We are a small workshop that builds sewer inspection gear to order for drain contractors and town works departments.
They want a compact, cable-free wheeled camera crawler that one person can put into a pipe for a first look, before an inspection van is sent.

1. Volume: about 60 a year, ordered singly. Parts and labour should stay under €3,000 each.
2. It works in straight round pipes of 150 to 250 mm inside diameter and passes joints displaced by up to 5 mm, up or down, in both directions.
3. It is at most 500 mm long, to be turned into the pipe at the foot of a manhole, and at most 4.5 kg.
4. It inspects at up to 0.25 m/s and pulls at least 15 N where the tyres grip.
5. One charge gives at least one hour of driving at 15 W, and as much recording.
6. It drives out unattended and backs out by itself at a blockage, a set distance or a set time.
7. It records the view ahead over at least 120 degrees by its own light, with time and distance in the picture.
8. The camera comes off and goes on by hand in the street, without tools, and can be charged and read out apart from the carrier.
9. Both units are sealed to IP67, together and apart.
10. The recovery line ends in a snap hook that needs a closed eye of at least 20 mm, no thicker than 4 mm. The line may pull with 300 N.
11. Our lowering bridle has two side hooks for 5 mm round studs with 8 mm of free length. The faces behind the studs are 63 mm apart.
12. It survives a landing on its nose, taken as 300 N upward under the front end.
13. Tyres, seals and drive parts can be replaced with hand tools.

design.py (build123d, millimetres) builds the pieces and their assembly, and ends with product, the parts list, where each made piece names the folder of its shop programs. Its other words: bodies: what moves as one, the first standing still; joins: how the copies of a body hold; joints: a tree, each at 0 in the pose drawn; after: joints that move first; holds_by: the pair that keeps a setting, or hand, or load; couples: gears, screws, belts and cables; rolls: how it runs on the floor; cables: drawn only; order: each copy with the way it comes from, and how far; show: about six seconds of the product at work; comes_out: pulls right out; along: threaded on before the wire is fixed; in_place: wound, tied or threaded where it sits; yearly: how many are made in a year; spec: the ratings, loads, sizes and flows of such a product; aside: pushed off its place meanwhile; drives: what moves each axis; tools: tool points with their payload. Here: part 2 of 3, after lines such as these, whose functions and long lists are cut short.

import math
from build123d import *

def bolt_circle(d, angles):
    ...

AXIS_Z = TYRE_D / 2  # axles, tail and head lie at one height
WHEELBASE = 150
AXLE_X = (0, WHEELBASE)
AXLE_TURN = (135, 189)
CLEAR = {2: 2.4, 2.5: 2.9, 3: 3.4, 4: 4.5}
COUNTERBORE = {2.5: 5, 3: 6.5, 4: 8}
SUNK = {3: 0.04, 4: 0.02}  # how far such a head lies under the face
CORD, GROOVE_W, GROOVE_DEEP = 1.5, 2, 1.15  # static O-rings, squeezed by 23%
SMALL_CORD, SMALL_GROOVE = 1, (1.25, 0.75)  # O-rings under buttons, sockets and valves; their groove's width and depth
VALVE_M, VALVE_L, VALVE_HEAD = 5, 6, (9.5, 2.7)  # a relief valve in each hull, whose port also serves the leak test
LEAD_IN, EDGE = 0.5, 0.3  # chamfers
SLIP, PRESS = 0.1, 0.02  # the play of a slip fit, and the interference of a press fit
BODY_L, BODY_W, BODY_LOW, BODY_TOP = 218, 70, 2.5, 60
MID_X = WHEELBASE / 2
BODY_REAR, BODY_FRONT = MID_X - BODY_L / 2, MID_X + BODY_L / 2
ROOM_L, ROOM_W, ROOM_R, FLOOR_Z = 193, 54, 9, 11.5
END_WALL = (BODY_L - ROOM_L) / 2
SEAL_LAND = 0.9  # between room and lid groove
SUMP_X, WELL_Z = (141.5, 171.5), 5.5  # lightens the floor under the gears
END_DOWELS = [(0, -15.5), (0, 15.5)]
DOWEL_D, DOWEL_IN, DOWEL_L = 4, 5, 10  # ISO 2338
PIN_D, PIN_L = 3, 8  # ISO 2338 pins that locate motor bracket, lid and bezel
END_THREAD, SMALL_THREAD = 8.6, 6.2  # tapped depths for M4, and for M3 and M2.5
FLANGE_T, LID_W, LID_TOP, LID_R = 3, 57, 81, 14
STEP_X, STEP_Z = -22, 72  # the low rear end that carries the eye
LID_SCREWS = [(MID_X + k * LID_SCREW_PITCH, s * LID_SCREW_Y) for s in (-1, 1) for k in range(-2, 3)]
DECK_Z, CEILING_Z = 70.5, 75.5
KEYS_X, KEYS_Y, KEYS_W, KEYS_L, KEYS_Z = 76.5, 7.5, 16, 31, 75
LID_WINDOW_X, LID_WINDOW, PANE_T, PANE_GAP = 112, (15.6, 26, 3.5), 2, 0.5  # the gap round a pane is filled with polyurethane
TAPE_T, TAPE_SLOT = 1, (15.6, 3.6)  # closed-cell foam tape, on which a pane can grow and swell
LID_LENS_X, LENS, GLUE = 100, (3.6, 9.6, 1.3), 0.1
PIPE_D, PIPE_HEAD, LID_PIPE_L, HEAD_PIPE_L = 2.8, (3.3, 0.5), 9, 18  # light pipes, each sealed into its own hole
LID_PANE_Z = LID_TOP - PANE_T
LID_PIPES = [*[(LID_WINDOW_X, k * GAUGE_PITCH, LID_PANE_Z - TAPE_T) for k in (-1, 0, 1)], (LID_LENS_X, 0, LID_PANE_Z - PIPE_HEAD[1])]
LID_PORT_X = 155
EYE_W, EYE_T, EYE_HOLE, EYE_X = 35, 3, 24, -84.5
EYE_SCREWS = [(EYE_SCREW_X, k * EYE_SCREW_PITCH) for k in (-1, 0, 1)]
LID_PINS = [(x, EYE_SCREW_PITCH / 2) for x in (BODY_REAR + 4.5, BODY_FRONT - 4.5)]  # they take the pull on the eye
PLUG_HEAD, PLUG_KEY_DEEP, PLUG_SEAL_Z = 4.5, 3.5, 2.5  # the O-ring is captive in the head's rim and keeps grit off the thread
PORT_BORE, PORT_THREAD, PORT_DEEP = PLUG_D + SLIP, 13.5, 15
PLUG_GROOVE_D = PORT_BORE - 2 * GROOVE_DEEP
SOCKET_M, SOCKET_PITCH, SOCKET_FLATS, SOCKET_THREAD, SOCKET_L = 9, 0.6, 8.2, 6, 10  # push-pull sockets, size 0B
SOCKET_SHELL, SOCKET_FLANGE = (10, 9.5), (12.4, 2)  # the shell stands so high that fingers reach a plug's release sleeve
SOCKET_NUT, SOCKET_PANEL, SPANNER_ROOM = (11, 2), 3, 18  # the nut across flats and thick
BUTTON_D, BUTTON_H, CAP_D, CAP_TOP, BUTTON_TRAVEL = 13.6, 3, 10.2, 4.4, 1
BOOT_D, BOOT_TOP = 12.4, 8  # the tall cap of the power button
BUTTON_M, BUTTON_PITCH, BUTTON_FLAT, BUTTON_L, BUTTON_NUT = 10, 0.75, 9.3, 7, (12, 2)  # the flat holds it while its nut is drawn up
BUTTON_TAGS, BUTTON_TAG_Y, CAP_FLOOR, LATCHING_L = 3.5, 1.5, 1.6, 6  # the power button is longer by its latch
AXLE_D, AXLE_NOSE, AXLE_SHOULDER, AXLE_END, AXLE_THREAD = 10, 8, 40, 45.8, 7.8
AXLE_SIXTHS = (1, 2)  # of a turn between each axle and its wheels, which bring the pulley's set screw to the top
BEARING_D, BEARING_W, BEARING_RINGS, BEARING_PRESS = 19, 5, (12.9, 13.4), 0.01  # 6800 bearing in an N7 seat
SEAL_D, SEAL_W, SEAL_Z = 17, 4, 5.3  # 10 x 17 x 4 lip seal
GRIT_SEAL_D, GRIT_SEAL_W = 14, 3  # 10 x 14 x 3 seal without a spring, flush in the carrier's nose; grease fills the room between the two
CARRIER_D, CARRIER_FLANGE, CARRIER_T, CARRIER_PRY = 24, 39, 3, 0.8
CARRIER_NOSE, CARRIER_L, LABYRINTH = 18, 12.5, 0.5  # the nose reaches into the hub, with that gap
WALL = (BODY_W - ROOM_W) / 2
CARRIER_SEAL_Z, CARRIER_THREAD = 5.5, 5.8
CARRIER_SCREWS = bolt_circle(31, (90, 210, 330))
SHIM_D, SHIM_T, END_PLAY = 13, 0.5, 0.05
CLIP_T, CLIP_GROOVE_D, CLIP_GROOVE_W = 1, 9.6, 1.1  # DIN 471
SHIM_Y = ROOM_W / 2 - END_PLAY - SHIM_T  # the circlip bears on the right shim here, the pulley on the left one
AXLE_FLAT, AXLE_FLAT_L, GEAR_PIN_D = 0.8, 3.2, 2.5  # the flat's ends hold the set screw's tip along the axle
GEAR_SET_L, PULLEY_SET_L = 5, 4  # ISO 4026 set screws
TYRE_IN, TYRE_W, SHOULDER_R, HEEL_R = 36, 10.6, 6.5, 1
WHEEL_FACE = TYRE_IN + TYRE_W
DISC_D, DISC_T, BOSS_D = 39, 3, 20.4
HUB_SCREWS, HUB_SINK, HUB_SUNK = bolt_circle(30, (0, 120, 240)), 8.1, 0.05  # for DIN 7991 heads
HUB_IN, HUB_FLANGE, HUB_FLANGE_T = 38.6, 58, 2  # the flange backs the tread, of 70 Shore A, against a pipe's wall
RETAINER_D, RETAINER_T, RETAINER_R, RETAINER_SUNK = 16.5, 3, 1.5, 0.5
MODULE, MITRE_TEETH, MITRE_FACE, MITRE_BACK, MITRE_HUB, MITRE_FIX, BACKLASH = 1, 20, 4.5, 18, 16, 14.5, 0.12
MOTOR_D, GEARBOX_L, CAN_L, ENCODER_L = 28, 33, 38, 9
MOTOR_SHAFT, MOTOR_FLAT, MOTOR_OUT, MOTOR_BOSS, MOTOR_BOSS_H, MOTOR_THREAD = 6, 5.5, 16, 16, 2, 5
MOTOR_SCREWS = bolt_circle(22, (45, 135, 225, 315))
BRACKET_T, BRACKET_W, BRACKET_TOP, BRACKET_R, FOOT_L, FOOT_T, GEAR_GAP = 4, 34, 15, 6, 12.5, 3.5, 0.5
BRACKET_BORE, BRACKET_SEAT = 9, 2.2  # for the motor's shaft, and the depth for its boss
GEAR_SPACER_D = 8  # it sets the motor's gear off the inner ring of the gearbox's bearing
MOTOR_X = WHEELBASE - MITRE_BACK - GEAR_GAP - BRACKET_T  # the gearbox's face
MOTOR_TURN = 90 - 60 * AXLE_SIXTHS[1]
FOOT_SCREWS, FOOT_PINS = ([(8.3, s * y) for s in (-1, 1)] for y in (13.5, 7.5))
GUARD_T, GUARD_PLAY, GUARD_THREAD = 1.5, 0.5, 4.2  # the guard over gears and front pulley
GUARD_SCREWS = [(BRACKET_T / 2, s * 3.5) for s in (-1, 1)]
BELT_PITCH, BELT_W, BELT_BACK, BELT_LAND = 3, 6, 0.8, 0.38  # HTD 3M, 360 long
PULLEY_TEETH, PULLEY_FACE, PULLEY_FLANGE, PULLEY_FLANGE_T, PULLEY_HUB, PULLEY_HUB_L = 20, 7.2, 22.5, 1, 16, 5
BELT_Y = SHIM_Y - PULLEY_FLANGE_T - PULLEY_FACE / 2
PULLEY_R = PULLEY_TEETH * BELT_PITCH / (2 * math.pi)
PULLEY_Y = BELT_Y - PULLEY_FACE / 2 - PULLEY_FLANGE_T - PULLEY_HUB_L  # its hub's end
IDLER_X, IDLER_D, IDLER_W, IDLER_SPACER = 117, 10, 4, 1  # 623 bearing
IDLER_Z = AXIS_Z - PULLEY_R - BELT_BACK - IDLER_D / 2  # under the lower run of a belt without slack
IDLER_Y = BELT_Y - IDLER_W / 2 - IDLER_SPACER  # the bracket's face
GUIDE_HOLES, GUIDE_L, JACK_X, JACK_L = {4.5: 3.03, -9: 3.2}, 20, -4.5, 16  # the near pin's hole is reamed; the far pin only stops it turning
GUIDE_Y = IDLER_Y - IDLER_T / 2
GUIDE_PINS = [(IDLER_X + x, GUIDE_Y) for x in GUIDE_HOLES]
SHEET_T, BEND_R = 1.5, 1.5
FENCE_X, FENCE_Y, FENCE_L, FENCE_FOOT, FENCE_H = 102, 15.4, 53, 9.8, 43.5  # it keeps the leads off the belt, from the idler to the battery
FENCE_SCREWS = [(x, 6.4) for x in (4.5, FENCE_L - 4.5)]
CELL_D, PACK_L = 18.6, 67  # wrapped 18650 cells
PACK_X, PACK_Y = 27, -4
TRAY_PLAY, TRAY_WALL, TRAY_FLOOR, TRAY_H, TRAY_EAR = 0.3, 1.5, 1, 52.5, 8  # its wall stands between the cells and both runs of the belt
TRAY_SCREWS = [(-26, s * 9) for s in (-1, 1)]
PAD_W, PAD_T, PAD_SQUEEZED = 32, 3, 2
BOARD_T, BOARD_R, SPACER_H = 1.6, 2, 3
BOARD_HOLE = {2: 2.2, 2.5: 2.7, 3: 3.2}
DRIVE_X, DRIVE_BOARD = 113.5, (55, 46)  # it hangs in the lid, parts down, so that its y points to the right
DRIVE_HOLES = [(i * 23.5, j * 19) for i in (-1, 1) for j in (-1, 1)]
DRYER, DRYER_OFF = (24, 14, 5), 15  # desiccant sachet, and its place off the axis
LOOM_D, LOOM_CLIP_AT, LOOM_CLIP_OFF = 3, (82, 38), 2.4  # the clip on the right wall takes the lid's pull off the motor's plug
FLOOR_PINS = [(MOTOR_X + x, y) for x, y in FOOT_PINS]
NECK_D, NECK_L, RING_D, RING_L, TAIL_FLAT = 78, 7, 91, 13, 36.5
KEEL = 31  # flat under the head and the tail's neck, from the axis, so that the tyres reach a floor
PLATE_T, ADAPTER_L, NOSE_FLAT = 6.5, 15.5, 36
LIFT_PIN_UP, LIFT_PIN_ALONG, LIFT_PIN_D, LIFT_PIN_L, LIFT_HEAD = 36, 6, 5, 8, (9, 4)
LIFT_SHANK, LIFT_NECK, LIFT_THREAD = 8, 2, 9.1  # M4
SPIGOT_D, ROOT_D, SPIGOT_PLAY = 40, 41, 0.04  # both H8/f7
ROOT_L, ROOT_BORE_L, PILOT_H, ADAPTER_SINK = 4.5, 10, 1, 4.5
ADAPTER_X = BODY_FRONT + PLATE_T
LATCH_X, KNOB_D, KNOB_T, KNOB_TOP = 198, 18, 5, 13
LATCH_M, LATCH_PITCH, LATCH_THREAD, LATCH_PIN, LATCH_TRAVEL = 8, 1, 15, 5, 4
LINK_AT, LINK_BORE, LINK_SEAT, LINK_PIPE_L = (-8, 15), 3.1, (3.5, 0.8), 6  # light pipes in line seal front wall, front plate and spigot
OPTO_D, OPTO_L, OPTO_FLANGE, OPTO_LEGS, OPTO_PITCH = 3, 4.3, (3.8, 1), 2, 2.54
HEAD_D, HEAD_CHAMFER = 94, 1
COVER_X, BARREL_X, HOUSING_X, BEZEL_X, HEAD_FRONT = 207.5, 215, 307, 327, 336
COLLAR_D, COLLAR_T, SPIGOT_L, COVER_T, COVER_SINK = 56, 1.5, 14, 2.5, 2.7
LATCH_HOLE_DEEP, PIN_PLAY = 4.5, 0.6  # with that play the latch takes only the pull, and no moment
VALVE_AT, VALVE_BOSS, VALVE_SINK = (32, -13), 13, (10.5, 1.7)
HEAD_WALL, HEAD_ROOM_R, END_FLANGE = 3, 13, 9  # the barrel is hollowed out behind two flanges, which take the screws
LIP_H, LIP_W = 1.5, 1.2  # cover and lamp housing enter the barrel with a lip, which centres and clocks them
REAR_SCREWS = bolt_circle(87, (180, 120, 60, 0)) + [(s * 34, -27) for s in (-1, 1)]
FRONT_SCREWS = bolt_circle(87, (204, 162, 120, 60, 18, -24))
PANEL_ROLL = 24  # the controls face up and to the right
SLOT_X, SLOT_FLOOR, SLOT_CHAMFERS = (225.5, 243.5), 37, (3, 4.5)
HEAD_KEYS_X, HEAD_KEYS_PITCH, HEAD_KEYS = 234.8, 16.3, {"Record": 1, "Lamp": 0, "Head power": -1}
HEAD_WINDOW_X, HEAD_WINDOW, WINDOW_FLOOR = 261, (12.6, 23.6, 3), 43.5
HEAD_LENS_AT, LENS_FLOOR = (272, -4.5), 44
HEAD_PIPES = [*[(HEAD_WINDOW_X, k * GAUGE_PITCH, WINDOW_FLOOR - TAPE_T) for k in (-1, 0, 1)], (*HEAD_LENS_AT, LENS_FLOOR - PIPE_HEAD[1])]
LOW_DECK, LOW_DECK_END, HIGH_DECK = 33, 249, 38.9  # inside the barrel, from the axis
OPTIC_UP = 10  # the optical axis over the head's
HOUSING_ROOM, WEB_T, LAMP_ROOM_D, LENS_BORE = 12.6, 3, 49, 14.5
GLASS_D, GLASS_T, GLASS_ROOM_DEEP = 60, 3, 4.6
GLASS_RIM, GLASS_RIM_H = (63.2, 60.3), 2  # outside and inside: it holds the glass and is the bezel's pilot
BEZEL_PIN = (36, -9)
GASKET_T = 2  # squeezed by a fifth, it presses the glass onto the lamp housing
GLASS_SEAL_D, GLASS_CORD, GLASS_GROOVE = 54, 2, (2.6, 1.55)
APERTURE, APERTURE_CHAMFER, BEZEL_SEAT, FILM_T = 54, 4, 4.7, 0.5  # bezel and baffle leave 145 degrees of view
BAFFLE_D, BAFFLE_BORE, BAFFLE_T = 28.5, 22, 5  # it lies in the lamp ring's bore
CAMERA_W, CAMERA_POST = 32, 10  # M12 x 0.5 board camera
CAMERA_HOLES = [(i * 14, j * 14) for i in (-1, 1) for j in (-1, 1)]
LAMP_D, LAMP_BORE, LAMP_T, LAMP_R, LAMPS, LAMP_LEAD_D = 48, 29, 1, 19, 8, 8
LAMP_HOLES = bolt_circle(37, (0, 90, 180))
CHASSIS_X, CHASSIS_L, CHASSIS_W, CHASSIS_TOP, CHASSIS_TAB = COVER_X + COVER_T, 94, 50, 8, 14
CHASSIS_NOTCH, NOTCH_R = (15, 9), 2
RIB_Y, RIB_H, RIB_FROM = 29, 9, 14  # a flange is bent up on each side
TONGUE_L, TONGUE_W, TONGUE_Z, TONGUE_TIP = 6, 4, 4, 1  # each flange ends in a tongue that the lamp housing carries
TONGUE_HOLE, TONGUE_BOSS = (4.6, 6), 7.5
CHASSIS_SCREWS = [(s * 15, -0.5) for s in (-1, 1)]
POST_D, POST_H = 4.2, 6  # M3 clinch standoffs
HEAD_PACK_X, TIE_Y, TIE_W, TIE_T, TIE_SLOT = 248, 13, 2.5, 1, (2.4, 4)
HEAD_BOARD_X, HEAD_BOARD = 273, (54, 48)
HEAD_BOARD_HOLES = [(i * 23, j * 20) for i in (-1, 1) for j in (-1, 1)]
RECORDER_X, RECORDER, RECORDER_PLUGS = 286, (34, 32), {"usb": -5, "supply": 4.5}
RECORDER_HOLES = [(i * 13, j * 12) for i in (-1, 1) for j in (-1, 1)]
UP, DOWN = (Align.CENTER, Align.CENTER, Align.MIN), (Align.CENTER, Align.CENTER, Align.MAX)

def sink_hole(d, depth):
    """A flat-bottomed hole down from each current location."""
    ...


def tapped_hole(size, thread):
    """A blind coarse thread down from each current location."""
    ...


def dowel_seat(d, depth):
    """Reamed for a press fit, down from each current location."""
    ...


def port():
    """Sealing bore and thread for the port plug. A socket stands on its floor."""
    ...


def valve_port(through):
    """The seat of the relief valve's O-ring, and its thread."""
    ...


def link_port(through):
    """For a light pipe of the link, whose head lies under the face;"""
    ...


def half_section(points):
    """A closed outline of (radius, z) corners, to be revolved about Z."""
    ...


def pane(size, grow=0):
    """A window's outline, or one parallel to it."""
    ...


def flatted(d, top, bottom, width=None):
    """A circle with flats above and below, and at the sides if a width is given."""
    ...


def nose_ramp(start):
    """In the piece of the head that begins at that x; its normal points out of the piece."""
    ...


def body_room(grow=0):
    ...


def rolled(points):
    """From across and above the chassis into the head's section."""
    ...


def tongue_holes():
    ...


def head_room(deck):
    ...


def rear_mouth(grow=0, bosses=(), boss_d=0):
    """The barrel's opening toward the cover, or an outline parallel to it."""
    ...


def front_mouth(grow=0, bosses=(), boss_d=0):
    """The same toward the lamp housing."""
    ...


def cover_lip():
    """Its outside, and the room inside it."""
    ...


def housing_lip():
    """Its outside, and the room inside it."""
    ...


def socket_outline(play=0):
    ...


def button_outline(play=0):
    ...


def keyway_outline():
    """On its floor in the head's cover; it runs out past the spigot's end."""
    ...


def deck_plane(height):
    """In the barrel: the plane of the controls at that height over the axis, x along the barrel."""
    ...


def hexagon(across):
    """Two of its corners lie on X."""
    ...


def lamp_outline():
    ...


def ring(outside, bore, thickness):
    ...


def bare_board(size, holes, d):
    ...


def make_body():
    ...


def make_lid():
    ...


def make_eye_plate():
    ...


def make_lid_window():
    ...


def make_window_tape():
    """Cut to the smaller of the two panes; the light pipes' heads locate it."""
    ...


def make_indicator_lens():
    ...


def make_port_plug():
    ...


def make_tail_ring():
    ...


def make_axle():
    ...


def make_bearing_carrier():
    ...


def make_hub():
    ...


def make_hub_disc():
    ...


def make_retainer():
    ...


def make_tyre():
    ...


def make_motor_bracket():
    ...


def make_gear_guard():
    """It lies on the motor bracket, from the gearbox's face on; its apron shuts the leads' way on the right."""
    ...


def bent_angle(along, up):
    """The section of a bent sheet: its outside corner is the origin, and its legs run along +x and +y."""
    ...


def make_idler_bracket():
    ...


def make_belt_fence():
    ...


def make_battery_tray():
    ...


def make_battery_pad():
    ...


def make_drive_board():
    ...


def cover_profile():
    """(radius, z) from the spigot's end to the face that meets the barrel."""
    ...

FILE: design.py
def make_head_cover():
    end, length = -COLLAR_T - SPIGOT_L, BARREL_X - COVER_X
    lip, room = cover_lip()
    with BuildPart() as cover:
        revolve(half_section([(0, end), *cover_profile(), (0, length)]), Axis.Z)
        split(bisect_by=Plane.XZ.offset(KEEL), keep=Keep.BOTTOM)
        with Locations(Pos(0, -KEEL) * Rot(45, 0, 0)):  # the rim's chamfer runs on along the flat
            Box(HEAD_D, math.sqrt(2) * HEAD_CHAMFER, math.sqrt(2) * HEAD_CHAMFER, mode=Mode.SUBTRACT)
        extrude(Pos(0, 0, length) * lip, LIP_H, dir=(0, 0, 1))
        chamfer(cover.faces().sort_by(Axis.Z)[-1].edges(), EDGE)
        extrude(Pos(0, 0, COVER_T) * room, length, dir=(0, 0, 1), mode=Mode.SUBTRACT)
        with BuildSketch(Plane.XY.offset(length)):  # groove for the O-ring, which is stretched over the lip
            add(rear_mouth(GROOVE_W))
            add(rear_mouth(), mode=Mode.SUBTRACT)
        extrude(amount=-GROOVE_DEEP, mode=Mode.SUBTRACT)
        with Locations(*[Pos(x, y, 0) * Rot(180, 0, 0) for x, y in REAR_SCREWS]):
            CounterBoreHole(CLEAR[2.5] / 2, COUNTERBORE[2.5] / 2, COVER_SINK)
        with Locations(Pos(0, 0, end) * Rot(180, 0, 0)):
            port()
        with Locations(Pos(*LINK_AT, end) * Rot(180, 0, 0)):
            link_port(COVER_T - end)
        extrude(socket_outline(SLIP), -end, both=True, mode=Mode.SUBTRACT)
        extrude(keyway_outline(), KEEL, dir=(0, -1, 0), mode=Mode.SUBTRACT)
        with Locations(Plane((0, SPIGOT_D / 2, LATCH_X - COVER_X), z_dir=(0, 1, 0))):  # for the latch
            sink_hole(LATCH_PIN + PIN_PLAY, LATCH_HOLE_DEEP)
        with Locations(*[(x, y, COVER_T) for x, y in rolled(CHASSIS_SCREWS)]):
            tapped_hole(3, SMALL_THREAD)
        with Locations(Pos(*VALVE_AT) * Rot(180, 0, 0)):
            sink_hole(*VALVE_SINK)
            with Locations((0, 0, -VALVE_SINK[1])):
                valve_port(length + LIP_H)
    return cover.part


def barrel_rooms():
    """Each room's outline, and the places along the barrel between which it lies."""
    length, step = HOUSING_X - BARREL_X, LOW_DECK_END - BARREL_X
    return {"rear mouth": (rear_mouth(), 0, END_FLANGE), "room under the buttons": (head_room(LOW_DECK), END_FLANGE, step),
            "room under the window": (head_room(HIGH_DECK), step, length - END_FLANGE), "front mouth": (front_mouth(), length - END_FLANGE, length)}


def make_head_barrel():
    length, top = HOUSING_X - BARREL_X, HEAD_D / 2
    rear, front = (x - BARREL_X for x in SLOT_X)
    with BuildPart() as barrel:
        Cylinder(top, length, align=UP)
        chamfer(barrel.edges().filter_by(GeomType.CIRCLE), EDGE)
        split(bisect_by=Plane.XZ.offset(KEEL), keep=Keep.BOTTOM)
        for outline, start, end in barrel_rooms().values():
            extrude(Pos(0, 0, start) * outline, end - start, dir=(0, 0, 1), mode=Mode.SUBTRACT)
        with BuildSketch(Plane((0, 0, 0), x_dir=(0, 0, 1), z_dir=-deck_plane(0).y_dir)):  # the slot in which the buttons lie
            a, b = SLOT_CHAMFERS
            Polygon((rear, SLOT_FLOOR), (front, SLOT_FLOOR), (front, top - b), (front + b + 1, top + 1), (rear - a - 1, top + 1), (rear, top - a),
                    align=None)
        extrude(amount=top, both=True, mode=Mode.SUBTRACT)
        with BuildSketch(deck_plane(WINDOW_FLOOR - TAPE_T)), Locations((HEAD_WINDOW_X - BARREL_X, 0)):
            add(pane(HEAD_WINDOW))
        extrude(amount=top, mode=Mode.SUBTRACT)
        with BuildSketch(deck_plane(LENS_FLOOR - PIPE_HEAD[1])), Locations((HEAD_LENS_AT[0] - BARREL_X, HEAD_LENS_AT[1])):
            add(pane(LENS))
        extrude(amount=top, mode=Mode.SUBTRACT)
        with BuildSketch(deck_plane(0)):  # for buttons and light pipes
            with Locations(*[(HEAD_KEYS_X - BARREL_X, k * HEAD_KEYS_PITCH) for k in HEAD_KEYS.values()]):
                add(button_outline(SLIP))
            with Locations(*[(x - BARREL_X, y) for x, y, _ in HEAD_PIPES]):
                Circle((PIPE_D + GLUE) / 2)
        extrude(amount=top, mode=Mode.SUBTRACT)
        with Locations(*[Pos(x, y) * Rot(180, 0, 0) for x, y in REAR_SCREWS], *[Pos(x, y, length) for x, y in FRONT_SCREWS]):
            tapped_hole(2.5, SMALL_THREAD)
    return barrel.part


def make_head_window():
    with BuildPart() as window:
        extrude(pane(HEAD_WINDOW, -PANE_GAP), HEAD_D / 2)
        with Locations((0, 0, -WINDOW_FLOOR)):  # flush with the barrel
            Cylinder(HEAD_D / 2, HEAD_D, rotation=(0, 90, 0), mode=Mode.INTERSECT)
    return window.part


def make_lamp_housing():
    length = BEZEL_X - HOUSING_X
    lip, room = housing_lip()
    with BuildPart() as housing:
        extrude(flatted(HEAD_D, HEAD_D, KEEL), length)
        chamfer(housing.faces().sort_by(Axis.Z)[-1].edges(), EDGE)
        split(bisect_by=nose_ramp(HOUSING_X), keep=Keep.BOTTOM)
        extrude(lip, LIP_H, dir=(0, 0, -1))
        chamfer(housing.faces().sort_by(Axis.Z)[0].edges(), EDGE)
        extrude(Pos(0, 0, -LIP_H) * room, LIP_H + HOUSING_ROOM, dir=(0, 0, 1), mode=Mode.SUBTRACT)
        with BuildSketch():  # groove for the O-ring, which is stretched over the lip
            add(front_mouth(GROOVE_W))
            add(front_mouth(), mode=Mode.SUBTRACT)
        extrude(amount=GROOVE_DEEP, mode=Mode.SUBTRACT)
        with Locations(*[Pos(x, y, -LIP_H) * Rot(180, 0, 0) for x, y in tongue_holes()]):
            CounterSinkHole(TONGUE_HOLE[0] / 2, TONGUE_HOLE[0] / 2 + LEAD_IN, TONGUE_HOLE[1], 90)
        with BuildSketch(Plane.XY.offset(length)), Locations((0, OPTIC_UP)):  # groove for the glass's O-ring
            Circle((GLASS_SEAL_D + GLASS_GROOVE[0]) / 2)
            Circle((GLASS_SEAL_D - GLASS_GROOVE[0]) / 2, mode=Mode.SUBTRACT)
        extrude(amount=-GLASS_GROOVE[1], mode=Mode.SUBTRACT)
        with Locations((0, OPTIC_UP, length)):
            CounterBoreHole(LENS_BORE / 2, LAMP_ROOM_D / 2, length - HOUSING_ROOM - WEB_T)
            add(ring(*GLASS_RIM, GLASS_RIM_H))
            with Locations((0, 0, HOUSING_ROOM + WEB_T - length)):
                with Locations(*CAMERA_HOLES, *LAMP_HOLES):
                    sink_hole(2, WEB_T)  # M2
                with Locations((0, -LAMP_R)):
                    sink_hole(LAMP_LEAD_D, WEB_T)
        chamfer(housing.edges().group_by(Axis.Z)[-1], EDGE)
        with Locations((*BEZEL_PIN, length)):
            dowel_seat(PIN_D, PIN_L / 2)
        with Locations(*FRONT_SCREWS):
            Hole(CLEAR[2.5] / 2)
    return housing.part


def make_bezel():
    length = HEAD_FRONT - BEZEL_X
    with BuildPart() as bezel:
        extrude(flatted(HEAD_D, HEAD_D, KEEL), length)
        chamfer(bezel.faces().sort_by(Axis.Z)[-1].edges(), HEAD_CHAMFER)
        split(bisect_by=nose_ramp(BEZEL_X), keep=Keep.BOTTOM)
        with Locations((0, OPTIC_UP, length)):
            CounterSinkHole(APERTURE / 2, APERTURE / 2 + APERTURE_CHAMFER, counter_sink_angle=90)
        with Locations((0, OPTIC_UP, GLASS_ROOM_DEEP)):
            sink_hole(GLASS_RIM[0] + SLIP, GLASS_ROOM_DEEP)
        with Locations(Pos(*BEZEL_PIN) * Rot(180, 0, 0)):
            sink_hole(PIN_D + 2 * SLIP, PIN_L / 2 + 1)
        with Locations(*[(x, y, length) for x, y in FRONT_SCREWS]):
            CounterBoreHole(CLEAR[2.5] / 2, COUNTERBORE[2.5] / 2, length - BEZEL_SEAT)
    return bezel.part


def chassis_posts():
    """For the head board above, and for the recorder below."""
    return ([(HEAD_BOARD_X - CHASSIS_X + x, y) for x, y in HEAD_BOARD_HOLES], [(RECORDER_X - CHASSIS_X + x, y) for x, y in RECORDER_HOLES])


def tie_slots():
    return [(HEAD_PACK_X - CHASSIS_X + i * (CELL_D + TIE_T / 2), j * TIE_Y) for i in (-1, 1) for j in (-1, 1)]


def tongue_outline():
    """From the middle of its root."""
    side = [(0, -TONGUE_W / 2), (TONGUE_L - 2 * TONGUE_TIP, -TONGUE_W / 2), (TONGUE_L, TONGUE_TIP - TONGUE_W / 2)]
    with BuildSketch() as outline:
        Polygon(*side, *[(x, -y) for x, y in side[::-1]], align=None)
    return outline.sketch


def make_head_chassis():
    """The deck's top is z = 0, and the two tabs hang down at x = 0."""
    with BuildPart() as chassis:
        with BuildSketch(Plane.YZ.offset(RIB_FROM)), Locations((-RIB_Y, -SHEET_T)):
            add(bent_angle(RIB_Y, RIB_H))
        extrude(amount=CHASSIS_L - RIB_FROM)
        with BuildSketch(Plane.XZ.offset(RIB_Y)), Locations((CHASSIS_L, TONGUE_Z)):
            add(tongue_outline())
        extrude(amount=-SHEET_T)
        mirror(about=Plane.XZ)
        with BuildSketch(Plane.XZ.rotated((180, 0, 0))):
            add(bent_angle(CHASSIS_L, CHASSIS_TAB))
        extrude(amount=CHASSIS_W / 2, both=True)
        with BuildSketch():
            RectangleRounded(2 * CHASSIS_NOTCH[1], CHASSIS_NOTCH[0], NOTCH_R)  # clears the socket's nut
            with Locations(*sum(chassis_posts(), [])):
                Circle(POST_D / 2)
            with Locations(*tie_slots()):
                Rectangle(*TIE_SLOT)
        extrude(amount=-CHASSIS_TAB, mode=Mode.SUBTRACT)
        with Locations(*[Plane((SHEET_T, y, z - CHASSIS_TOP), z_dir=(1, 0, 0)) for y, z in CHASSIS_SCREWS]):
            sink_hole(CLEAR[3], SHEET_T)
    return chassis.part


def make_head_board():
    return bare_board(HEAD_BOARD, HEAD_BOARD_HOLES, BOARD_HOLE[3])


def make_lamp_ring():
    with BuildPart() as board:
        extrude(lamp_outline(), LAMP_T)
    return board.part


def make_thermal_pad():
    with BuildPart() as pad:
        extrude(lamp_outline(), FILM_T)
        with Locations((0, -LAMP_R)):
            Hole(LAMP_LEAD_D / 2 - 0.5)
    return pad.part


def make_lens_baffle():
    return ring(BAFFLE_D, BAFFLE_BORE, BAFFLE_T)


def make_glass_gasket():
    return ring(GLASS_RIM[0] - 2 * SLIP, APERTURE + 1, GASKET_T)


# ================================================================ bought parts
def key_socket(z, across, depth):
    with BuildSketch(Plane.XY.offset(z)) as socket:
        RegularPolygon(across / 2, 6, major_radius=False)
    extrude(socket.sketch, -depth, mode=Mode.SUBTRACT)


def make_screw(kind, d, length):
    """The face that bears on the work, or a sunk head's top, is z = 0."""
    head, high, key = {("cap", 2): (3.8, 2, 1.5), ("cap", 2.5): (4.5, 2.5, 2), ("cap", 3): (5.5, 3, 2.5), ("cap", 4): (7, 4, 3),
                       ("button", 2.5): (4.7, 1.4, 1.5), ("button", 3): (5.7, 1.65, 2),
                       ("sunk", 3): (6.72, 0, 2), ("sunk", 4): (8.96, 0, 2.5), ("small sunk", 4): (8, 0, 2.5),
                       ("low", 3): (5.5, 2, 2), ("low", 4): (7, 2.8, 2.5), ("set", 3): (3, 0, 1.5), ("set", 4): (4, 0, 2)}[kind, d]
    with BuildPart() as screw:
        Cylinder(d / 2, length, align=DOWN)
        chamfer(screw.edges().group_by(Axis.Z)[0], 0.12 * d)
        if kind == "button":
            with BuildSketch(Plane.XZ):
                with BuildLine():
                    dome = RadiusArc((0.24 * head, high), (head / 2, 0.15 * high), 0.55 * head)
                    Polyline(dome @ 1, (head / 2, 0), (0, 0), (0, high), dome @ 0)
                make_face()
            revolve(axis=Axis.Z)
        elif high:
            Cylinder(head / 2, high, align=UP)
            chamfer(screw.edges().group_by(Axis.Z)[-1], 0.08 * d)
        elif head > d:
            Cone(d / 2, head / 2, (head - d) / 2, align=DOWN)
        key_socket(high, key, 0.6 * high or 0.4 * d)
    return screw.part


def make_nut(d, across, high):
    with BuildPart() as nut:
        extrude(hexagon(across), high)
        Hole(d / 2)
    return nut.part


def make_dowel(d, length):
    with BuildPart() as dowel:
        Cylinder(d / 2, length, align=UP)
        chamfer(dowel.edges().filter_by(GeomType.CIRCLE), 0.1 * d)
    return dowel.part


def make_relief_valve():
    with BuildPart() as valve:
        Cylinder(VALVE_HEAD[0] / 2, VALVE_HEAD[1], align=UP)
        Cylinder(VALVE_M / 2, VALVE_L, align=DOWN)
        chamfer(valve.edges().group_by(Axis.Z)[0] + valve.edges().group_by(Axis.Z)[-1], LEAD_IN)
        key_socket(VALVE_HEAD[1], 3, 1.7)
        with Locations(*[(x, y, VALVE_HEAD[1]) for x, y in bolt_circle(6, (30, 150, 270))], (0, 0, 1 - VALVE_L)):
            sink_hole(1.5, 1)  # outlets and inlet
    return valve.part


def make_light_pipe(length):
    with BuildPart() as pipe:
        Cylinder(PIPE_HEAD[0] / 2, PIPE_HEAD[1], align=UP)
        Cylinder(PIPE_D / 2, length, align=DOWN)
    return pipe.part


def make_opto():
    """An LED or a phototransistor that looks along Z; its flange lies on z = 0."""
    with BuildPart() as opto:
        Cylinder(OPTO_D / 2, OPTO_L, align=UP)
        fillet(opto.edges().group_by(Axis.Z)[-1], 0.45 * OPTO_D)
        Cylinder(OPTO_FLANGE[0] / 2, OPTO_FLANGE[1], align=DOWN)
        with Locations(*[(s * OPTO_PITCH / 2, 0, -OPTO_FLANGE[1]) for s in (-1, 1)]):
            Box(0.5, 0.5, OPTO_LEGS, align=DOWN)
    return opto.part


def make_lifting_pin():
    r, head, top = LIFT_PIN_D / 2, LIFT_HEAD[0] / 2, LIFT_PIN_L + LIFT_HEAD[1]
    with BuildPart() as pin:
        revolve(half_section([(0, -LIFT_SHANK), (1.6, -LIFT_SHANK), (2, 0.4 - LIFT_SHANK), (2, -LIFT_NECK), (1.5, -LIFT_NECK), (1.5, 0), (r, 0),
                              (r, LIFT_PIN_L), (head, LIFT_PIN_L), (head, top - LEAD_IN), (head - LEAD_IN, top), (0, top)]), Axis.Z)
        key_socket(top, 4, 2)
    return pin.part


def make_o_ring(bore, cord):
    with BuildPart() as seal:
        Torus((bore + cord) / 2, cord / 2)
    return seal.part


def make_laid_o_ring(outline):
    """An O-ring as it lies in a groove along that outline."""
    path = outline.face().outer_wire()
    with BuildPart() as seal:
        with BuildSketch(Plane(path @ 0, x_dir=(0, 0, 1), z_dir=path % 0)):
            Circle(CORD / 2)
        sweep(path=path)
    return seal.part


def make_lip_seal(outside, w):
    """Its lip points outward, to +z."""
    r, h = AXLE_D / 2, (outside - AXLE_D) / 2
    case = [(0.93, 0), (1, 0.1), (1, 0.9), (0.93, 1), (0.76, 1), (0.72, 0.95), (0.72, 0.28)]
    lip = [(0.3, 0.28), (0.25, 0.42), (0.3, 0.56), (0.41, 0.62), (0.41, 0.72), (0.36, 0.88), (0.3, 0.95), (0.23, 0.95), (0, 0.72), (0.205, 0.28),
           (0.22, 0)]
    with BuildPart() as seal:
        revolve(half_section([(r + a * h, b * w) for a, b in case + lip]), Axis.Z)
    return seal.part


def make_circlip():
    inner = CLIP_GROOVE_D / 2
    with BuildPart() as clip:
        with BuildSketch():
            with Locations((0, 0.36)):
                Circle(inner + 1.44)
            with Locations((0, -0.6 * inner)):
                Rectangle(8.4, inner + 3.3, align=(Align.CENTER, Align.MAX))
            Circle(inner + 3.3, mode=Mode.INTERSECT)
            Circle(inner, mode=Mode.SUBTRACT)
            Rectangle(2.4, 3 * inner, align=(Align.CENTER, Align.MAX), mode=Mode.SUBTRACT)
            with Locations((-2.7, -6), (2.7, -6)):
                Circle(0.75, mode=Mode.SUBTRACT)
        extrude(amount=CLIP_T)
    return clip.part


def make_spring_pin():
    with BuildPart() as pin:
        Cylinder(GEAR_PIN_D / 2, MITRE_HUB)
        chamfer(pin.edges().filter_by(GeomType.CIRCLE), 0.25)
        Hole(GEAR_PIN_D / 2 - 0.5)
        Box(0.3, GEAR_PIN_D, MITRE_HUB, align=(Align.CENTER, Align.MAX, Align.CENTER), mode=Mode.SUBTRACT)
    return pin.part


def tooth_gap(size):
    """The involute gap between two mitre teeth on the back cone, scaled about the apex."""
    r = MODULE * MITRE_TEETH / 2
    cone, pressure = r * math.sqrt(2), math.radians(20)
    base = cone * math.cos(pressure)

    def flank(radius):
        roll = math.acos(min(base / radius, 1))
        half = (math.pi * MODULE + BACKLASH) / (4 * cone) + math.tan(roll) - roll - math.tan(pressure) + pressure
        return size * (radius * math.cos(half) - cone), size * radius * math.sin(half)

    root, low, middle, tip = (flank(v) for v in (cone - 1.25 * MODULE, base, cone + 0.1 * MODULE, cone + 1.2 * MODULE))
    with BuildSketch(Plane((size * r, 0, -size * r), x_dir=(1, 0, 1), z_dir=(-1, 0, 1))) as gap:
        with BuildLine():
            for s in (-1, 1):
                Line(*[(u, s * v) for u, v in (root, low)])
                ThreePointArc(*[(u, s * v) for u, v in (low, middle, tip)])
            for u, v in (root, tip):
                Line((u, -v), (u, v))
        make_face()
    return gap.sketch


def make_mitre_gear(bore):
    """The apex of the pitch cone is the origin. The motor's gear takes a set screw, the axle's a pin."""
    r, step = MODULE * MITRE_TEETH / 2, MODULE / math.sqrt(2)
    toe = 1 - MITRE_FACE / (r * math.sqrt(2))
    tip, heel = (r + step, step - r), (r - 2 * step, -r - 2 * step)
    with BuildPart() as gap:
        loft([tooth_gap(toe - 0.05), tooth_gap(1.05)], ruled=True)
    with BuildPart() as gear:
        revolve(half_section([(bore / 2, -MITRE_BACK), (MITRE_HUB / 2, -MITRE_BACK), (MITRE_HUB / 2, heel[1]), heel, tip,
                              (toe * tip[0], toe * tip[1]), (toe * heel[0], toe * heel[1]), (bore / 2, toe * heel[1])]), Axis.Z)
        with PolarLocations(0, MITRE_TEETH):
            add(gap.part, mode=Mode.SUBTRACT)
        with Locations(Plane((MITRE_HUB / 2, 0, -MITRE_FIX), z_dir=(1, 0, 0))):
            sink_hole(*((GEAR_PIN_D, MITRE_HUB) if bore == AXLE_D else (4, MITRE_HUB / 2)))
    return gear.part


def make_pulley():
    r, teeth = PULLEY_R - BELT_LAND, PULLEY_HUB_L + PULLEY_FLANGE_T
    with BuildPart() as pulley:
        with BuildSketch(Plane.XY.offset(teeth)):
            Circle(r)
            with PolarLocations(r, PULLEY_TEETH):
                RectangleRounded(2 * 1.28, 2.25, 0.95, mode=Mode.SUBTRACT)
        extrude(amount=PULLEY_FACE)
        with Locations((0, 0, PULLEY_HUB_L), (0, 0, teeth + PULLEY_FACE)):
            Cylinder(PULLEY_FLANGE / 2, PULLEY_FLANGE_T, align=UP)
        Cylinder(PULLEY_HUB / 2, PULLEY_HUB_L, align=UP)
        Hole(AXLE_D / 2)
        with Locations(Plane((PULLEY_HUB / 2, 0, PULLEY_HUB_L / 2), z_dir=(1, 0, 0))):
            sink_hole(3, PULLEY_HUB / 2)
    return pulley.part


def belt_point(s, h):
    """s along the loop from the top of the rear pulley, h outside the pitch line."""
    half = WHEELBASE + math.pi * PULLEY_R
    if s >= half:
        x, y = belt_point(s - half, h)
        return WHEELBASE - x, -y
    turn = max(s - WHEELBASE, 0) / PULLEY_R
    return min(s, WHEELBASE) + (PULLEY_R + h) * math.sin(turn), (PULLEY_R + h) * math.cos(turn)


def make_belt():
    tooth = [(-1.1, 0), (-0.85, 0.6), (-0.4, 1.13), (0.4, 1.13), (0.85, 0.6), (1.1, 0)]
    count = round(2 * WHEELBASE / BELT_PITCH) + PULLEY_TEETH
    inside = [belt_point((k + 0.5) * BELT_PITCH + u, -BELT_LAND - depth) for k in range(count) for u, depth in tooth]
    with BuildPart() as belt:
        with BuildSketch():
            with Locations((WHEELBASE / 2, 0)):
                SlotCenterToCenter(WHEELBASE, 2 * (PULLEY_R + BELT_BACK))
            Polygon(*inside[::-1], align=None, mode=Mode.SUBTRACT)
        extrude(amount=BELT_W / 2, both=True)
    return belt.part

def make_gearbox():
    with BuildPart() as box:
        Cylinder(MOTOR_D / 2, GEARBOX_L, align=DOWN)
        chamfer(box.edges().filter_by(GeomType.CIRCLE), 0.4)
        with Locations(*MOTOR_SCREWS):
            sink_hole(3, MOTOR_THREAD)
        Cylinder(MOTOR_BOSS / 2, MOTOR_BOSS_H, align=UP)
        Hole(MOTOR_SHAFT / 2 + 0.05, MOTOR_THREAD)
        Cylinder(BRACKET_BORE / 2, MOTOR_BOSS_H, align=UP, mode=Mode.SUBTRACT)
    return box.part


def make_motor():
    end = -GEARBOX_L - CAN_L
    with BuildPart() as motor:
        with Locations((0, 0, end)):
            Cylinder(MOTOR_D / 2 - 0.15, CAN_L, align=UP)
            fillet(motor.edges().group_by(Axis.Z)[0], 0.8)
            Cylinder(0.45 * MOTOR_D, ENCODER_L, align=DOWN)  # the encoder under its cap
        with Locations((0, 0.4 * MOTOR_D, end - 2)):  # six-way socket, its mouth toward the gearbox
            Box(14, 8, 7, align=(Align.CENTER, Align.MIN, Align.MAX))
    return motor.part


def make_motor_shaft():
    with BuildPart() as shaft:
        with Locations((0, 0, -MOTOR_THREAD)):
            Cylinder(MOTOR_SHAFT / 2, MOTOR_OUT + MOTOR_THREAD, align=UP)
        chamfer(shaft.edges().group_by(Axis.Z)[-1], 0.4)
        with Locations((0, 0, MOTOR_BOSS_H)):  # the inner ring of its bearing
            Cylinder(GEAR_SPACER_D / 2, MOTOR_BOSS_H - SLIP, align=DOWN)
        with Locations((MOTOR_FLAT, 0, MOTOR_OUT)):
            Box(MOTOR_SHAFT, MOTOR_SHAFT, 12, align=DOWN, mode=Mode.SUBTRACT)
    return shaft.part


def make_pack(rows):
    """Rows of two cells in a shrunk sleeve, standing on z = 0."""
    with BuildPart() as pack:
        with BuildSketch():
            if rows == 1:
                SlotOverall(2 * CELL_D, CELL_D)
            else:
                RectangleRounded(2 * CELL_D, rows * CELL_D, CELL_D / 2)
        extrude(amount=PACK_L)
        fillet(pack.edges().filter_by(Plane.XY), 1)
    return pack.part


def make_tie():
    """Round the head's battery and over the chassis, whose top is y = 0."""
    high = SHEET_T + PAD_SQUEEZED + CELL_D
    with BuildPart() as tie:
        for grow, mode in ((TIE_T, Mode.ADD), (0, Mode.SUBTRACT)):
            with BuildSketch() as loop, Locations((0, grow)):
                Rectangle(2 * (CELL_D + grow), high + 2 * grow, align=(Align.CENTER, Align.MAX))
                fillet(loop.vertices().group_by(Axis.Y)[0], CELL_D / 2 + grow)
                fillet(loop.vertices().group_by(Axis.Y)[-1], 0.3 + grow)
            extrude(amount=TIE_W / 2, both=True, mode=mode)
        with Locations((0, -high)):
            Box(5, 3.6, 4.7, align=(Align.CENTER, Align.MAX, Align.CENTER))
    return tie.part


def make_dryer():
    with BuildPart() as sachet:
        Box(*DRYER, align=UP)
        fillet(sachet.edges(), 1.5)
    return sachet.part


def make_cable_clip():
    with BuildPart() as clip:
        Box(10, 10, 0.8, align=UP)
        with BuildSketch(Plane.YZ), Locations((0, LOOM_CLIP_OFF)):
            Circle(LOOM_CLIP_OFF)
            Circle((LOOM_D + SLIP) / 2, mode=Mode.SUBTRACT)
            Rectangle(2.2, 3, align=(Align.CENTER, Align.MIN), mode=Mode.SUBTRACT)
        extrude(amount=2.5, both=True)
    return clip.part


def seal_groove(bore):
    """For an O-ring under a flange that lies on z = 0."""
    add(ring(bore + 2 * SMALL_GROOVE[0], bore, SMALL_GROOVE[1]), rotation=(0, 0, 270), mode=Mode.SUBTRACT)


def make_socket():
    """The panel's face is z = 0."""
    with BuildPart() as socket:
        for d, high in (SOCKET_SHELL, SOCKET_FLANGE):
            Cylinder(d / 2, high, align=UP)
        extrude(socket_outline(), -SOCKET_THREAD)
        Cylinder(3.5, SOCKET_L, align=DOWN)
        seal_groove(SOCKET_M)
        with Locations((0, 0, SOCKET_SHELL[1])):
            sink_hole(7, 9)
    return socket.part


def make_button(longer=0):
    """The panel's face is z = 0."""
    with BuildPart() as button:
        Cylinder(BUTTON_D / 2, BUTTON_H, align=UP)
        chamfer(button.edges().group_by(Axis.Z)[-1], 0.7)
        seal_groove(BUTTON_M)
        extrude(button_outline(), -BUTTON_L)
        Cylinder(4, BUTTON_L + longer, align=DOWN)
        with Locations((0, 0, BUTTON_H)):
            sink_hole(CAP_D + 0.2, BUTTON_H - CAP_FLOOR)
        with Locations(*[(0, s * BUTTON_TAG_Y, -BUTTON_L - longer) for s in (-1, 1)]):
            Box(2, 0.5, BUTTON_TAGS, align=DOWN)
    return button.part


def make_button_cap(d=CAP_D, top=CAP_TOP):
    with BuildPart() as cap:
        with BuildSketch(Plane.XZ):
            with BuildLine():
                dome = TangentArc((0, top), (d / 2, top - 0.9), tangent=(1, 0))
                skirt = [(d / 2, BUTTON_H + BUTTON_TRAVEL), (CAP_D / 2, BUTTON_H + BUTTON_TRAVEL)] if d > CAP_D else []
                Polyline(dome @ 1, *skirt, (CAP_D / 2, CAP_FLOOR + BUTTON_TRAVEL), (0, CAP_FLOOR + BUTTON_TRAVEL), dome @ 0)
            make_face()
        revolve(axis=Axis.Z)
    return cap.part


def make_latch_body():
    with BuildPart() as body:
        Cylinder(LATCH_M / 2, LATCH_THREAD, align=DOWN)
        chamfer(body.edges().group_by(Axis.Z)[0], 0.6)
        with BuildSketch():
            RegularPolygon(5, 6, major_radius=False, rotation=30)
        extrude(amount=3)
        Hole(LATCH_PIN / 2 + 0.03)
    return body.part


def make_latch_knob():
    tip, under = -LATCH_THREAD - LATCH_TRAVEL, KNOB_TOP - KNOB_T
    with BuildPart() as knob:
        revolve(half_section([(0, tip), (LATCH_PIN / 2 - EDGE, tip), (LATCH_PIN / 2, tip + EDGE), (LATCH_PIN / 2, 3), (4, 3),
                              (4, under - 2), (KNOB_D / 2 - 2, under), (KNOB_D / 2 - 2, under + KNOB_T / 2), (KNOB_D / 2, under + KNOB_T / 2),
                              (KNOB_D / 2, KNOB_TOP), (0, KNOB_TOP)]), Axis.Z)
        fillet(knob.edges().group_by(Axis.Z)[-1], 1.2)
    return knob.part


def make_camera_post():
    with BuildPart() as post:
        with BuildSketch():
            RegularPolygon(2, 6, major_radius=False)
        extrude(amount=CAMERA_POST)
        Cylinder(1, 3, align=DOWN)
        with Locations((0, 0, CAMERA_POST)):
            sink_hole(2, 4)
    return post.part


def make_camera():
    """The front of its board is z = 0."""
    with BuildPart() as camera:
        add(Pos(0, 0, -BOARD_T) * bare_board((CAMERA_W, CAMERA_W), CAMERA_HOLES, BOARD_HOLE[2]))
        Box(16, 16, 7, align=UP)
        revolve(half_section([(0, 0), (6, 0), (6, 11), (7, 11), (7, 15.5), (0, 15.5)]), Axis.Z)
        with Locations((0, 0, 16.7 - 13)):
            Sphere(13, arc_size1=64, align=None)
        with Locations((0, -11, -BOARD_T)):
            Box(14, 4, 2, align=DOWN)
    return camera.part


def make_recorder():
    with BuildPart() as recorder:
        add(bare_board(RECORDER, RECORDER_HOLES, BOARD_HOLE[3]))
        with Locations((-8, 0, BOARD_T)):
            Box(15, 14, 2, align=UP)  # card holder
        with Locations((6, 0, BOARD_T)):
            Box(10, 10, 1.4, align=UP)
        with Locations((14.5, 0, BOARD_T)):
            Box(4, 14, 2, align=UP)  # camera socket
        with Locations(*[(x, -13, BOARD_T) for x in RECORDER_PLUGS.values()]):
            Box(8, 5, 4, align=UP)
    return recorder.part


def make_glass():
    with BuildPart() as glass:
        Cylinder(GLASS_D / 2, GLASS_T, align=UP)
        chamfer(glass.edges().filter_by(GeomType.CIRCLE), EDGE)
    return glass.part


# ================================================================ places
def forward(x, up=0):
    """On the long axis at x: z forward, y up."""
    return Location(Plane((x, 0, AXIS_Z + up), x_dir=(0, 1, 0), z_dir=(1, 0, 0)))


def backward(x, up=0):
    """On the long axis at x: z rearward, y up."""
    return Location(Plane((x, 0, AXIS_Z + up), x_dir=(0, -1, 0), z_dir=(-1, 0, 0)))


def outward(x, side, z=AXIS_Z):
    """On the middle plane at x: z outward on that side, y up."""
    return Location(Plane((x, 0, z), x_dir=(-side, 0, 0), z_dir=(0, side, 0)))


def turning(axle, side):
    """The same on an axle, turned as its wheels stand."""
    return outward(AXLE_X[axle], side) * Rot(0, 0, AXLE_TURN[axle] if side < 0 else 180 - AXLE_TURN[axle])


def at(place, x=0, y=0, z=0):
    return [round(v, 3) for v in (place * Pos(x, y, z)).position]


def way(place, x=0, y=0, z=0):
    return [round(v, 4) for v in (place * Pos(x, y, z)).position - place.position]


FLIP, RADIAL = Rot(180, 0, 0), Rot(0, 90, 0)
CORNERS = [(axle, side) for axle in (0, 1) for side in (-1, 1)]  # rear right, rear left, front right, front left
WHEELS = [turning(axle, side) for axle, side in CORNERS]
CARRIERS = [outward(AXLE_X[axle], side) * Pos(0, 0, ROOM_W / 2) for axle, side in CORNERS]
AXLES = [turning(axle, 1) * Rot(0, 0, 60 * AXLE_SIXTHS[axle]) for axle in (0, 1)]
MOTOR_GEAR = forward(WHEELBASE) * Rot(0, 0, MOTOR_TURN)
GUARD = Pos(MOTOR_X, 0, AXIS_Z + BRACKET_TOP)
FENCE = Pos(FENCE_X, FENCE_Y, FLOOR_Z) * Rot(0, 0, 180)
IDLER = outward(IDLER_X, 1, IDLER_Z) * Pos(0, 0, IDLER_Y)
TAIL, TAIL_CAP = backward(BODY_REAR), backward(BODY_REAR - NECK_L - RING_L)
PORTS = [Pos(LID_PORT_X, 0, LID_TOP), backward(COVER_X - COLLAR_T - SPIGOT_L)]
LATCH = Pos(LATCH_X, 0, AXIS_Z + NOSE_FLAT)
SOCKETS = [place * Pos(0, 0, -PORT_DEEP) for place in PORTS]
DRIVE = Pos(DRIVE_X, 0, DECK_Z - SPACER_H) * FLIP
CONTROLS = Pos(0, 0, AXIS_Z) * Rot(PANEL_ROLL, 0, 0)  # in the head: x forward, z toward the buttons
BUTTONS = {"Power": Pos(KEYS_X, KEYS_Y, KEYS_Z), "Start": Pos(KEYS_X, -KEYS_Y, KEYS_Z),
           **{name: CONTROLS * Pos(HEAD_KEYS_X, k * HEAD_KEYS_PITCH, SLOT_FLOOR) for name, k in HEAD_KEYS.items()}}
BUTTON_PANEL = {name: SLOT_FLOOR - LOW_DECK if name in HEAD_KEYS else KEYS_Z - DECK_Z for name in BUTTONS}
CHASSIS = CONTROLS * Pos(CHASSIS_X, 0, CHASSIS_TOP)
HEAD_PCB = CONTROLS * Pos(HEAD_BOARD_X, 0, CHASSIS_TOP - SHEET_T + POST_H)
RECORDER_PCB = CONTROLS * Pos(RECORDER_X, 0, CHASSIS_TOP - POST_H) * FLIP
HEAD_PACK = CONTROLS * Pos(HEAD_PACK_X, 0, CHASSIS_TOP - SHEET_T - PAD_SQUEEZED - CELL_D / 2)
CAMERA = forward(HOUSING_X + HOUSING_ROOM - CAMERA_POST, OPTIC_UP)
WEB = forward(HOUSING_X + HOUSING_ROOM + WEB_T, OPTIC_UP)
CLIP = outward(LOOM_CLIP_AT[0], 1, LOOM_CLIP_AT[1]) * Pos(0, 0, -ROOM_W / 2)
SENDER, RECEIVER = forward(BODY_FRONT - END_WALL) * Pos(*LINK_AT), forward(CHASSIS_X) * Pos(*LINK_AT) * FLIP
LINK_PIPES = [*[forward(x) * Pos(*LINK_AT) for x in (BODY_FRONT, ADAPTER_X + PILOT_H)], forward(COVER_X - COLLAR_T - SPIGOT_L) * Pos(*LINK_AT) * FLIP]
VALVES = [TAIL, forward(COVER_X + VALVE_SINK[1]) * Pos(*VALVE_AT) * FLIP]

if __name__ == "__main__":
    axle, carrier, hub, disc, retainer, tyre = make_axle(), make_bearing_carrier(), make_hub(), make_hub_disc(), make_retainer(), make_tyre()
    plug, lens, pad, pulley = make_port_plug(), make_indicator_lens(), make_battery_pad(), make_pulley()
    button, cap = make_button(), make_button_cap()
    inner_ring, outer_ring = ring(BEARING_RINGS[0], AXLE_D, BEARING_W), ring(BEARING_D, BEARING_RINGS[1], BEARING_W)
    lip_seal, grit_seal = make_lip_seal(SEAL_D, SEAL_W), make_lip_seal(GRIT_SEAL_D, GRIT_SEAL_W)
    shim, circlip, spacer, post = ring(SHIM_D, AXLE_D + 0.1, SHIM_T), make_circlip(), ring(5, 2.7, SPACER_H), ring(POST_D, 3, POST_H)
    carrier_seal, port_seal = make_o_ring(21.7, CORD), make_o_ring(PLUG_GROOVE_D, CORD)
    valve_seal, socket_seal, button_seal = (make_o_ring(d, SMALL_CORD) for d in (VALVE_M, SOCKET_M, BUTTON_M))
    socket, socket_nut, button_nut = make_socket(), make_nut(SOCKET_M, *SOCKET_NUT), make_nut(BUTTON_M, *BUTTON_NUT)
    valve, tape, lid_pipe, head_pipe = make_relief_valve(), make_window_tape(), make_light_pipe(LID_PIPE_L), make_light_pipe(HEAD_PIPE_L)
    link_pipe, opto = make_light_pipe(LINK_PIPE_L), make_opto()
    dryer, tie, lifting_pin, camera_post = make_dryer(), make_tie(), make_lifting_pin(), make_camera_post()
    dowel, locating_pin, guide_pin = make_dowel(DOWEL_D, DOWEL_L), make_dowel(PIN_D, PIN_L), make_dowel(PIN_D, GUIDE_L)
    lid_screw, eye_screw, hub_screw = make_screw("button", 2.5, 8), make_screw("low", 4, 10), make_screw("small sunk", 4, 8)
    retainer_screw, sunk_screw, floor_screw = make_screw("sunk", 4, 10), make_screw("sunk", 3, 8), make_screw("cap", 3, 8)
    sheet_screw, post_screw, small_screw = make_screw("button", 3, 6), make_screw("button", 3, 5), make_screw("cap", 2.5, 10)
    nose_screw, tail_screw, cap_screw = make_screw("cap", 4, 25), make_screw("cap", 4, 20), make_screw("cap", 3, 12)
    bezel_screw, camera_screw, lamp_screw = make_screw("cap", 2.5, 30), make_screw("cap", 2, 5), make_screw("cap", 2, 4)
    pulley_screw = Pos(AXLE_D / 2 - AXLE_FLAT + PULLEY_SET_L, 0, PULLEY_Y + PULLEY_HUB_L / 2) * RADIAL * make_screw("set", 3, PULLEY_SET_L)
    seal_rise, small_rise = CORD / 2 - GROOVE_DEEP, SMALL_CORD / 2 - SMALL_GROOVE[1]
    assembly = Compound(children=[
        Location() * make_body(),  # Body-1
        Location() * make_lid(),  # Lid-1
        Pos(0, 0, BODY_TOP + seal_rise) * make_laid_o_ring(body_room(SEAL_LAND + GROOVE_W / 2)),  # Lid O-ring-1
        *[Pos(x, y, BODY_TOP + FLANGE_T) * lid_screw for x, y in LID_SCREWS],  # Lid screw
        Pos(EYE_X, 0, STEP_Z) * make_eye_plate(),  # Eye plate-1
        *[Pos(x, y, STEP_Z + EYE_T) * eye_screw for x, y in EYE_SCREWS],  # Eye screw
        *[Pos(x, y, FLOOR_Z - DOWEL_IN) * locating_pin for x, y in FLOOR_PINS],  # Locating pin
        *[Pos(x, y, BODY_TOP - DOWEL_IN) * locating_pin for x, y in LID_PINS],  # Locating pin
        forward(BEZEL_X - PIN_L / 2) * Pos(*BEZEL_PIN) * locating_pin,  # Locating pin-5
        *[Pos(*point) * lid_pipe for point in LID_PIPES],  # Short light pipe
        *[CONTROLS * Pos(*point) * head_pipe for point in HEAD_PIPES],  # Long light pipe
        *[place * Pos(0, 0, -LINK_SEAT[1]) * link_pipe for place in LINK_PIPES],  # Link light pipe
        SENDER * opto,  # Link LED-1
        RECEIVER * opto,  # Link phototransistor-1
        Pos(LID_WINDOW_X, 0, LID_PANE_Z - TAPE_T) * tape,  # Window tape-1
        CONTROLS * Pos(HEAD_WINDOW_X, 0, WINDOW_FLOOR - TAPE_T) * tape,  # Window tape-2
        Pos(LID_WINDOW_X, 0, LID_PANE_Z) * make_lid_window(),  # Lid window-1
        Pos(LID_LENS_X, 0, LID_PANE_Z) * lens,  # Indicator lens-1
        CONTROLS * Pos(*HEAD_LENS_AT, LENS_FLOOR) * lens,  # Indicator lens-2
        *[place * plug for place in PORTS],  # Port plug
        *[place * Pos(0, 0, -PLUG_SEAL_Z) * port_seal for place in PORTS],  # Port O-ring
        SOCKETS[0] * socket,  # Charge socket-1
        SOCKETS[1] * socket,  # Head socket-1
        *[place * Pos(0, 0, -small_rise) * socket_seal for place in SOCKETS],  # Socket O-ring
        *[place * Pos(0, 0, -SOCKET_PANEL) * FLIP * socket_nut for place in SOCKETS],  # Socket nut
        *[place * Pos(0, 0, -small_rise) * button_seal for place in BUTTONS.values()],  # Button O-ring
        *[place * Pos(0, 0, -BUTTON_PANEL[name]) * FLIP * button_nut for name, place in BUTTONS.items()],  # Button nut
        BUTTONS["Power"] * make_button(LATCHING_L),  # Power button-1
        BUTTONS["Power"] * make_button_cap(BOOT_D, BOOT_TOP),  # Power cap-1
        BUTTONS["Start"] * button,  # Start button-1
        BUTTONS["Start"] * cap,  # Start cap-1
        DRIVE * make_drive_board(),  # Drive board-1
        *[DRIVE * Pos(x, y, -SPACER_H) * spacer for x, y in DRIVE_HOLES],  # Board spacer
        *[DRIVE * Pos(x, y, BOARD_T) * small_screw for x, y in DRIVE_HOLES],  # Board screw
        Pos(PACK_X, PACK_Y, WELL_Z) * make_battery_tray(),  # Battery tray-1
        Pos(PACK_X, PACK_Y, WELL_Z + TRAY_FLOOR) * make_pack(2),  # Carrier battery-1
        Pos(PACK_X, PACK_Y, CEILING_Z - PAD_T) * pad,  # Battery pad-1
        CHASSIS * Pos(HEAD_PACK_X - CHASSIS_X, 0, -SHEET_T - PAD_T) * pad,  # Battery pad-2
        *[Pos(PACK_X + x, PACK_Y + y, FLOOR_Z + FOOT_T) * floor_screw for x, y in TRAY_SCREWS],  # Floor screw
        *[Pos(MOTOR_X + x, y, FLOOR_Z + FOOT_T) * floor_screw for x, y in FOOT_SCREWS],  # Floor screw
        forward(MID_X - ROOM_L / 2, DRYER_OFF) * dryer,  # Desiccant pack-1
        forward(CHASSIS_X) * Rot(0, 0, PANEL_ROLL) * Pos(0, -DRYER_OFF) * dryer,  # Desiccant pack-2
        *[place * valve for place in VALVES],  # Relief valve
        *[place * Pos(0, 0, small_rise) * valve_seal for place in VALVES],  # Valve O-ring
        CLIP * Rot(0, 0, 90) * make_cable_clip(),  # Cable clip-1
        forward(MOTOR_X) * make_motor_bracket(),  # Motor bracket-1
        forward(MOTOR_X) * make_gearbox(),  # Gearbox-1
        forward(MOTOR_X) * make_motor(),  # Motor-1
        forward(MOTOR_X) * Rot(0, 0, MOTOR_TURN) * make_motor_shaft(),  # Motor shaft-1
        forward(MOTOR_X + MOTOR_BOSS_H) * ring(GEAR_SPACER_D, MOTOR_SHAFT + SLIP, BRACKET_T + GEAR_GAP - MOTOR_BOSS_H),  # Gear spacer-1
        GUARD * make_gear_guard(),  # Gear guard-1
        *[GUARD * Pos(x, y, GUARD_T) * camera_screw for x, y in GUARD_SCREWS],  # Guard screw
        *[forward(MOTOR_X + BRACKET_T) * Pos(x, y) * sunk_screw for x, y in MOTOR_SCREWS],  # Motor screw
        MOTOR_GEAR * make_mitre_gear(MOTOR_SHAFT),  # Motor gear-1
        MOTOR_GEAR * Pos(MOTOR_FLAT - MOTOR_SHAFT / 2 + GEAR_SET_L, 0, -MITRE_FIX) * RADIAL * make_screw("set", 4, GEAR_SET_L),  # Gear set screw-1
        AXLES[1] * make_mitre_gear(AXLE_D),  # Axle gear-1
        AXLES[1] * Pos(0, 0, -MITRE_FIX) * RADIAL * make_spring_pin(),  # Gear pin-1
        *[place * axle for place in AXLES],  # Axle
        *[place * Pos(0, 0, PULLEY_Y) * pulley for place in AXLES],  # Pulley
        *[place * pulley_screw for place in AXLES],  # Pulley set screw
        outward(0, -1) * Pos(0, 0, -BELT_Y) * make_belt(),  # Belt-1
        FENCE * make_belt_fence(),  # Belt fence-1
        *[FENCE * Pos(x, y, SHEET_T) * sheet_screw for x, y in FENCE_SCREWS],  # Sheet screw
        *[Pos(x, y, FLOOR_Z - DOWEL_IN) * guide_pin for x, y in GUIDE_PINS],  # Guide pin
        Pos(IDLER_X, IDLER_Y, IDLER_Z) * make_idler_bracket(),  # Idler bracket-1
        Pos(IDLER_X + JACK_X, GUIDE_Y, FLOOR_Z + JACK_L) * make_screw("set", 3, JACK_L),  # Jack screw-1
        IDLER * ring(5.5, 3.2, IDLER_SPACER),  # Idler spacer-1
        IDLER * Pos(0, 0, IDLER_SPACER) * ring(5.2, 3, IDLER_W),  # Idler inner ring-1
        IDLER * Pos(0, 0, IDLER_SPACER) * ring(IDLER_D, 5.7, IDLER_W),  # Idler outer ring-1
        IDLER * Pos(0, 0, IDLER_SPACER + IDLER_W) * make_screw("low", 3, 10),  # Idler screw-1
        *[place * carrier for place in CARRIERS],  # Bearing carrier
        *[place * Pos(0, 0, CARRIER_SEAL_Z) * carrier_seal for place in CARRIERS],  # Carrier O-ring
        *[place * inner_ring for place in CARRIERS],  # Bearing inner ring
        *[place * outer_ring for place in CARRIERS],  # Bearing outer ring
        *[place * Pos(0, 0, SEAL_Z) * lip_seal for place in CARRIERS],  # Lip seal
        *[place * Pos(0, 0, CARRIER_L - GRIT_SEAL_W) * grit_seal for place in CARRIERS],  # Grit seal
        *[place * Pos(x, y, WALL + CARRIER_T - SUNK[3]) * sunk_screw for place in CARRIERS for x, y in CARRIER_SCREWS],  # Carrier screw
        *[place * Pos(0, 0, SHIM_Y) * shim for place in WHEELS],  # Shim
        *[place * Pos(0, 0, -SHIM_Y) * circlip for place in AXLES],  # Circlip
        *[place * Pos(0, 0, HUB_IN) * hub for place in WHEELS],  # Hub
        *[place * Pos(0, 0, TYRE_IN) * tyre for place in WHEELS],  # Tyre
        *[place * Pos(0, 0, WHEEL_FACE - DISC_T) * disc for place in WHEELS],  # Hub disc
        *[place * Pos(x, y, WHEEL_FACE - HUB_SUNK) * hub_screw for place in WHEELS for x, y in HUB_SCREWS],  # Hub screw
        *[place * Pos(0, 0, WHEEL_FACE - RETAINER_SUNK) * retainer for place in WHEELS],  # Retainer
        *[place * Pos(0, 0, WHEEL_FACE - RETAINER_SUNK + RETAINER_T - SUNK[4]) * retainer_screw for place in WHEELS],  # Retainer screw
        TAIL * make_tail_ring(),  # Tail ring-1
        *[TAIL * Pos(x, y, -DOWEL_IN) * dowel for x, y in END_DOWELS],  # Dowel
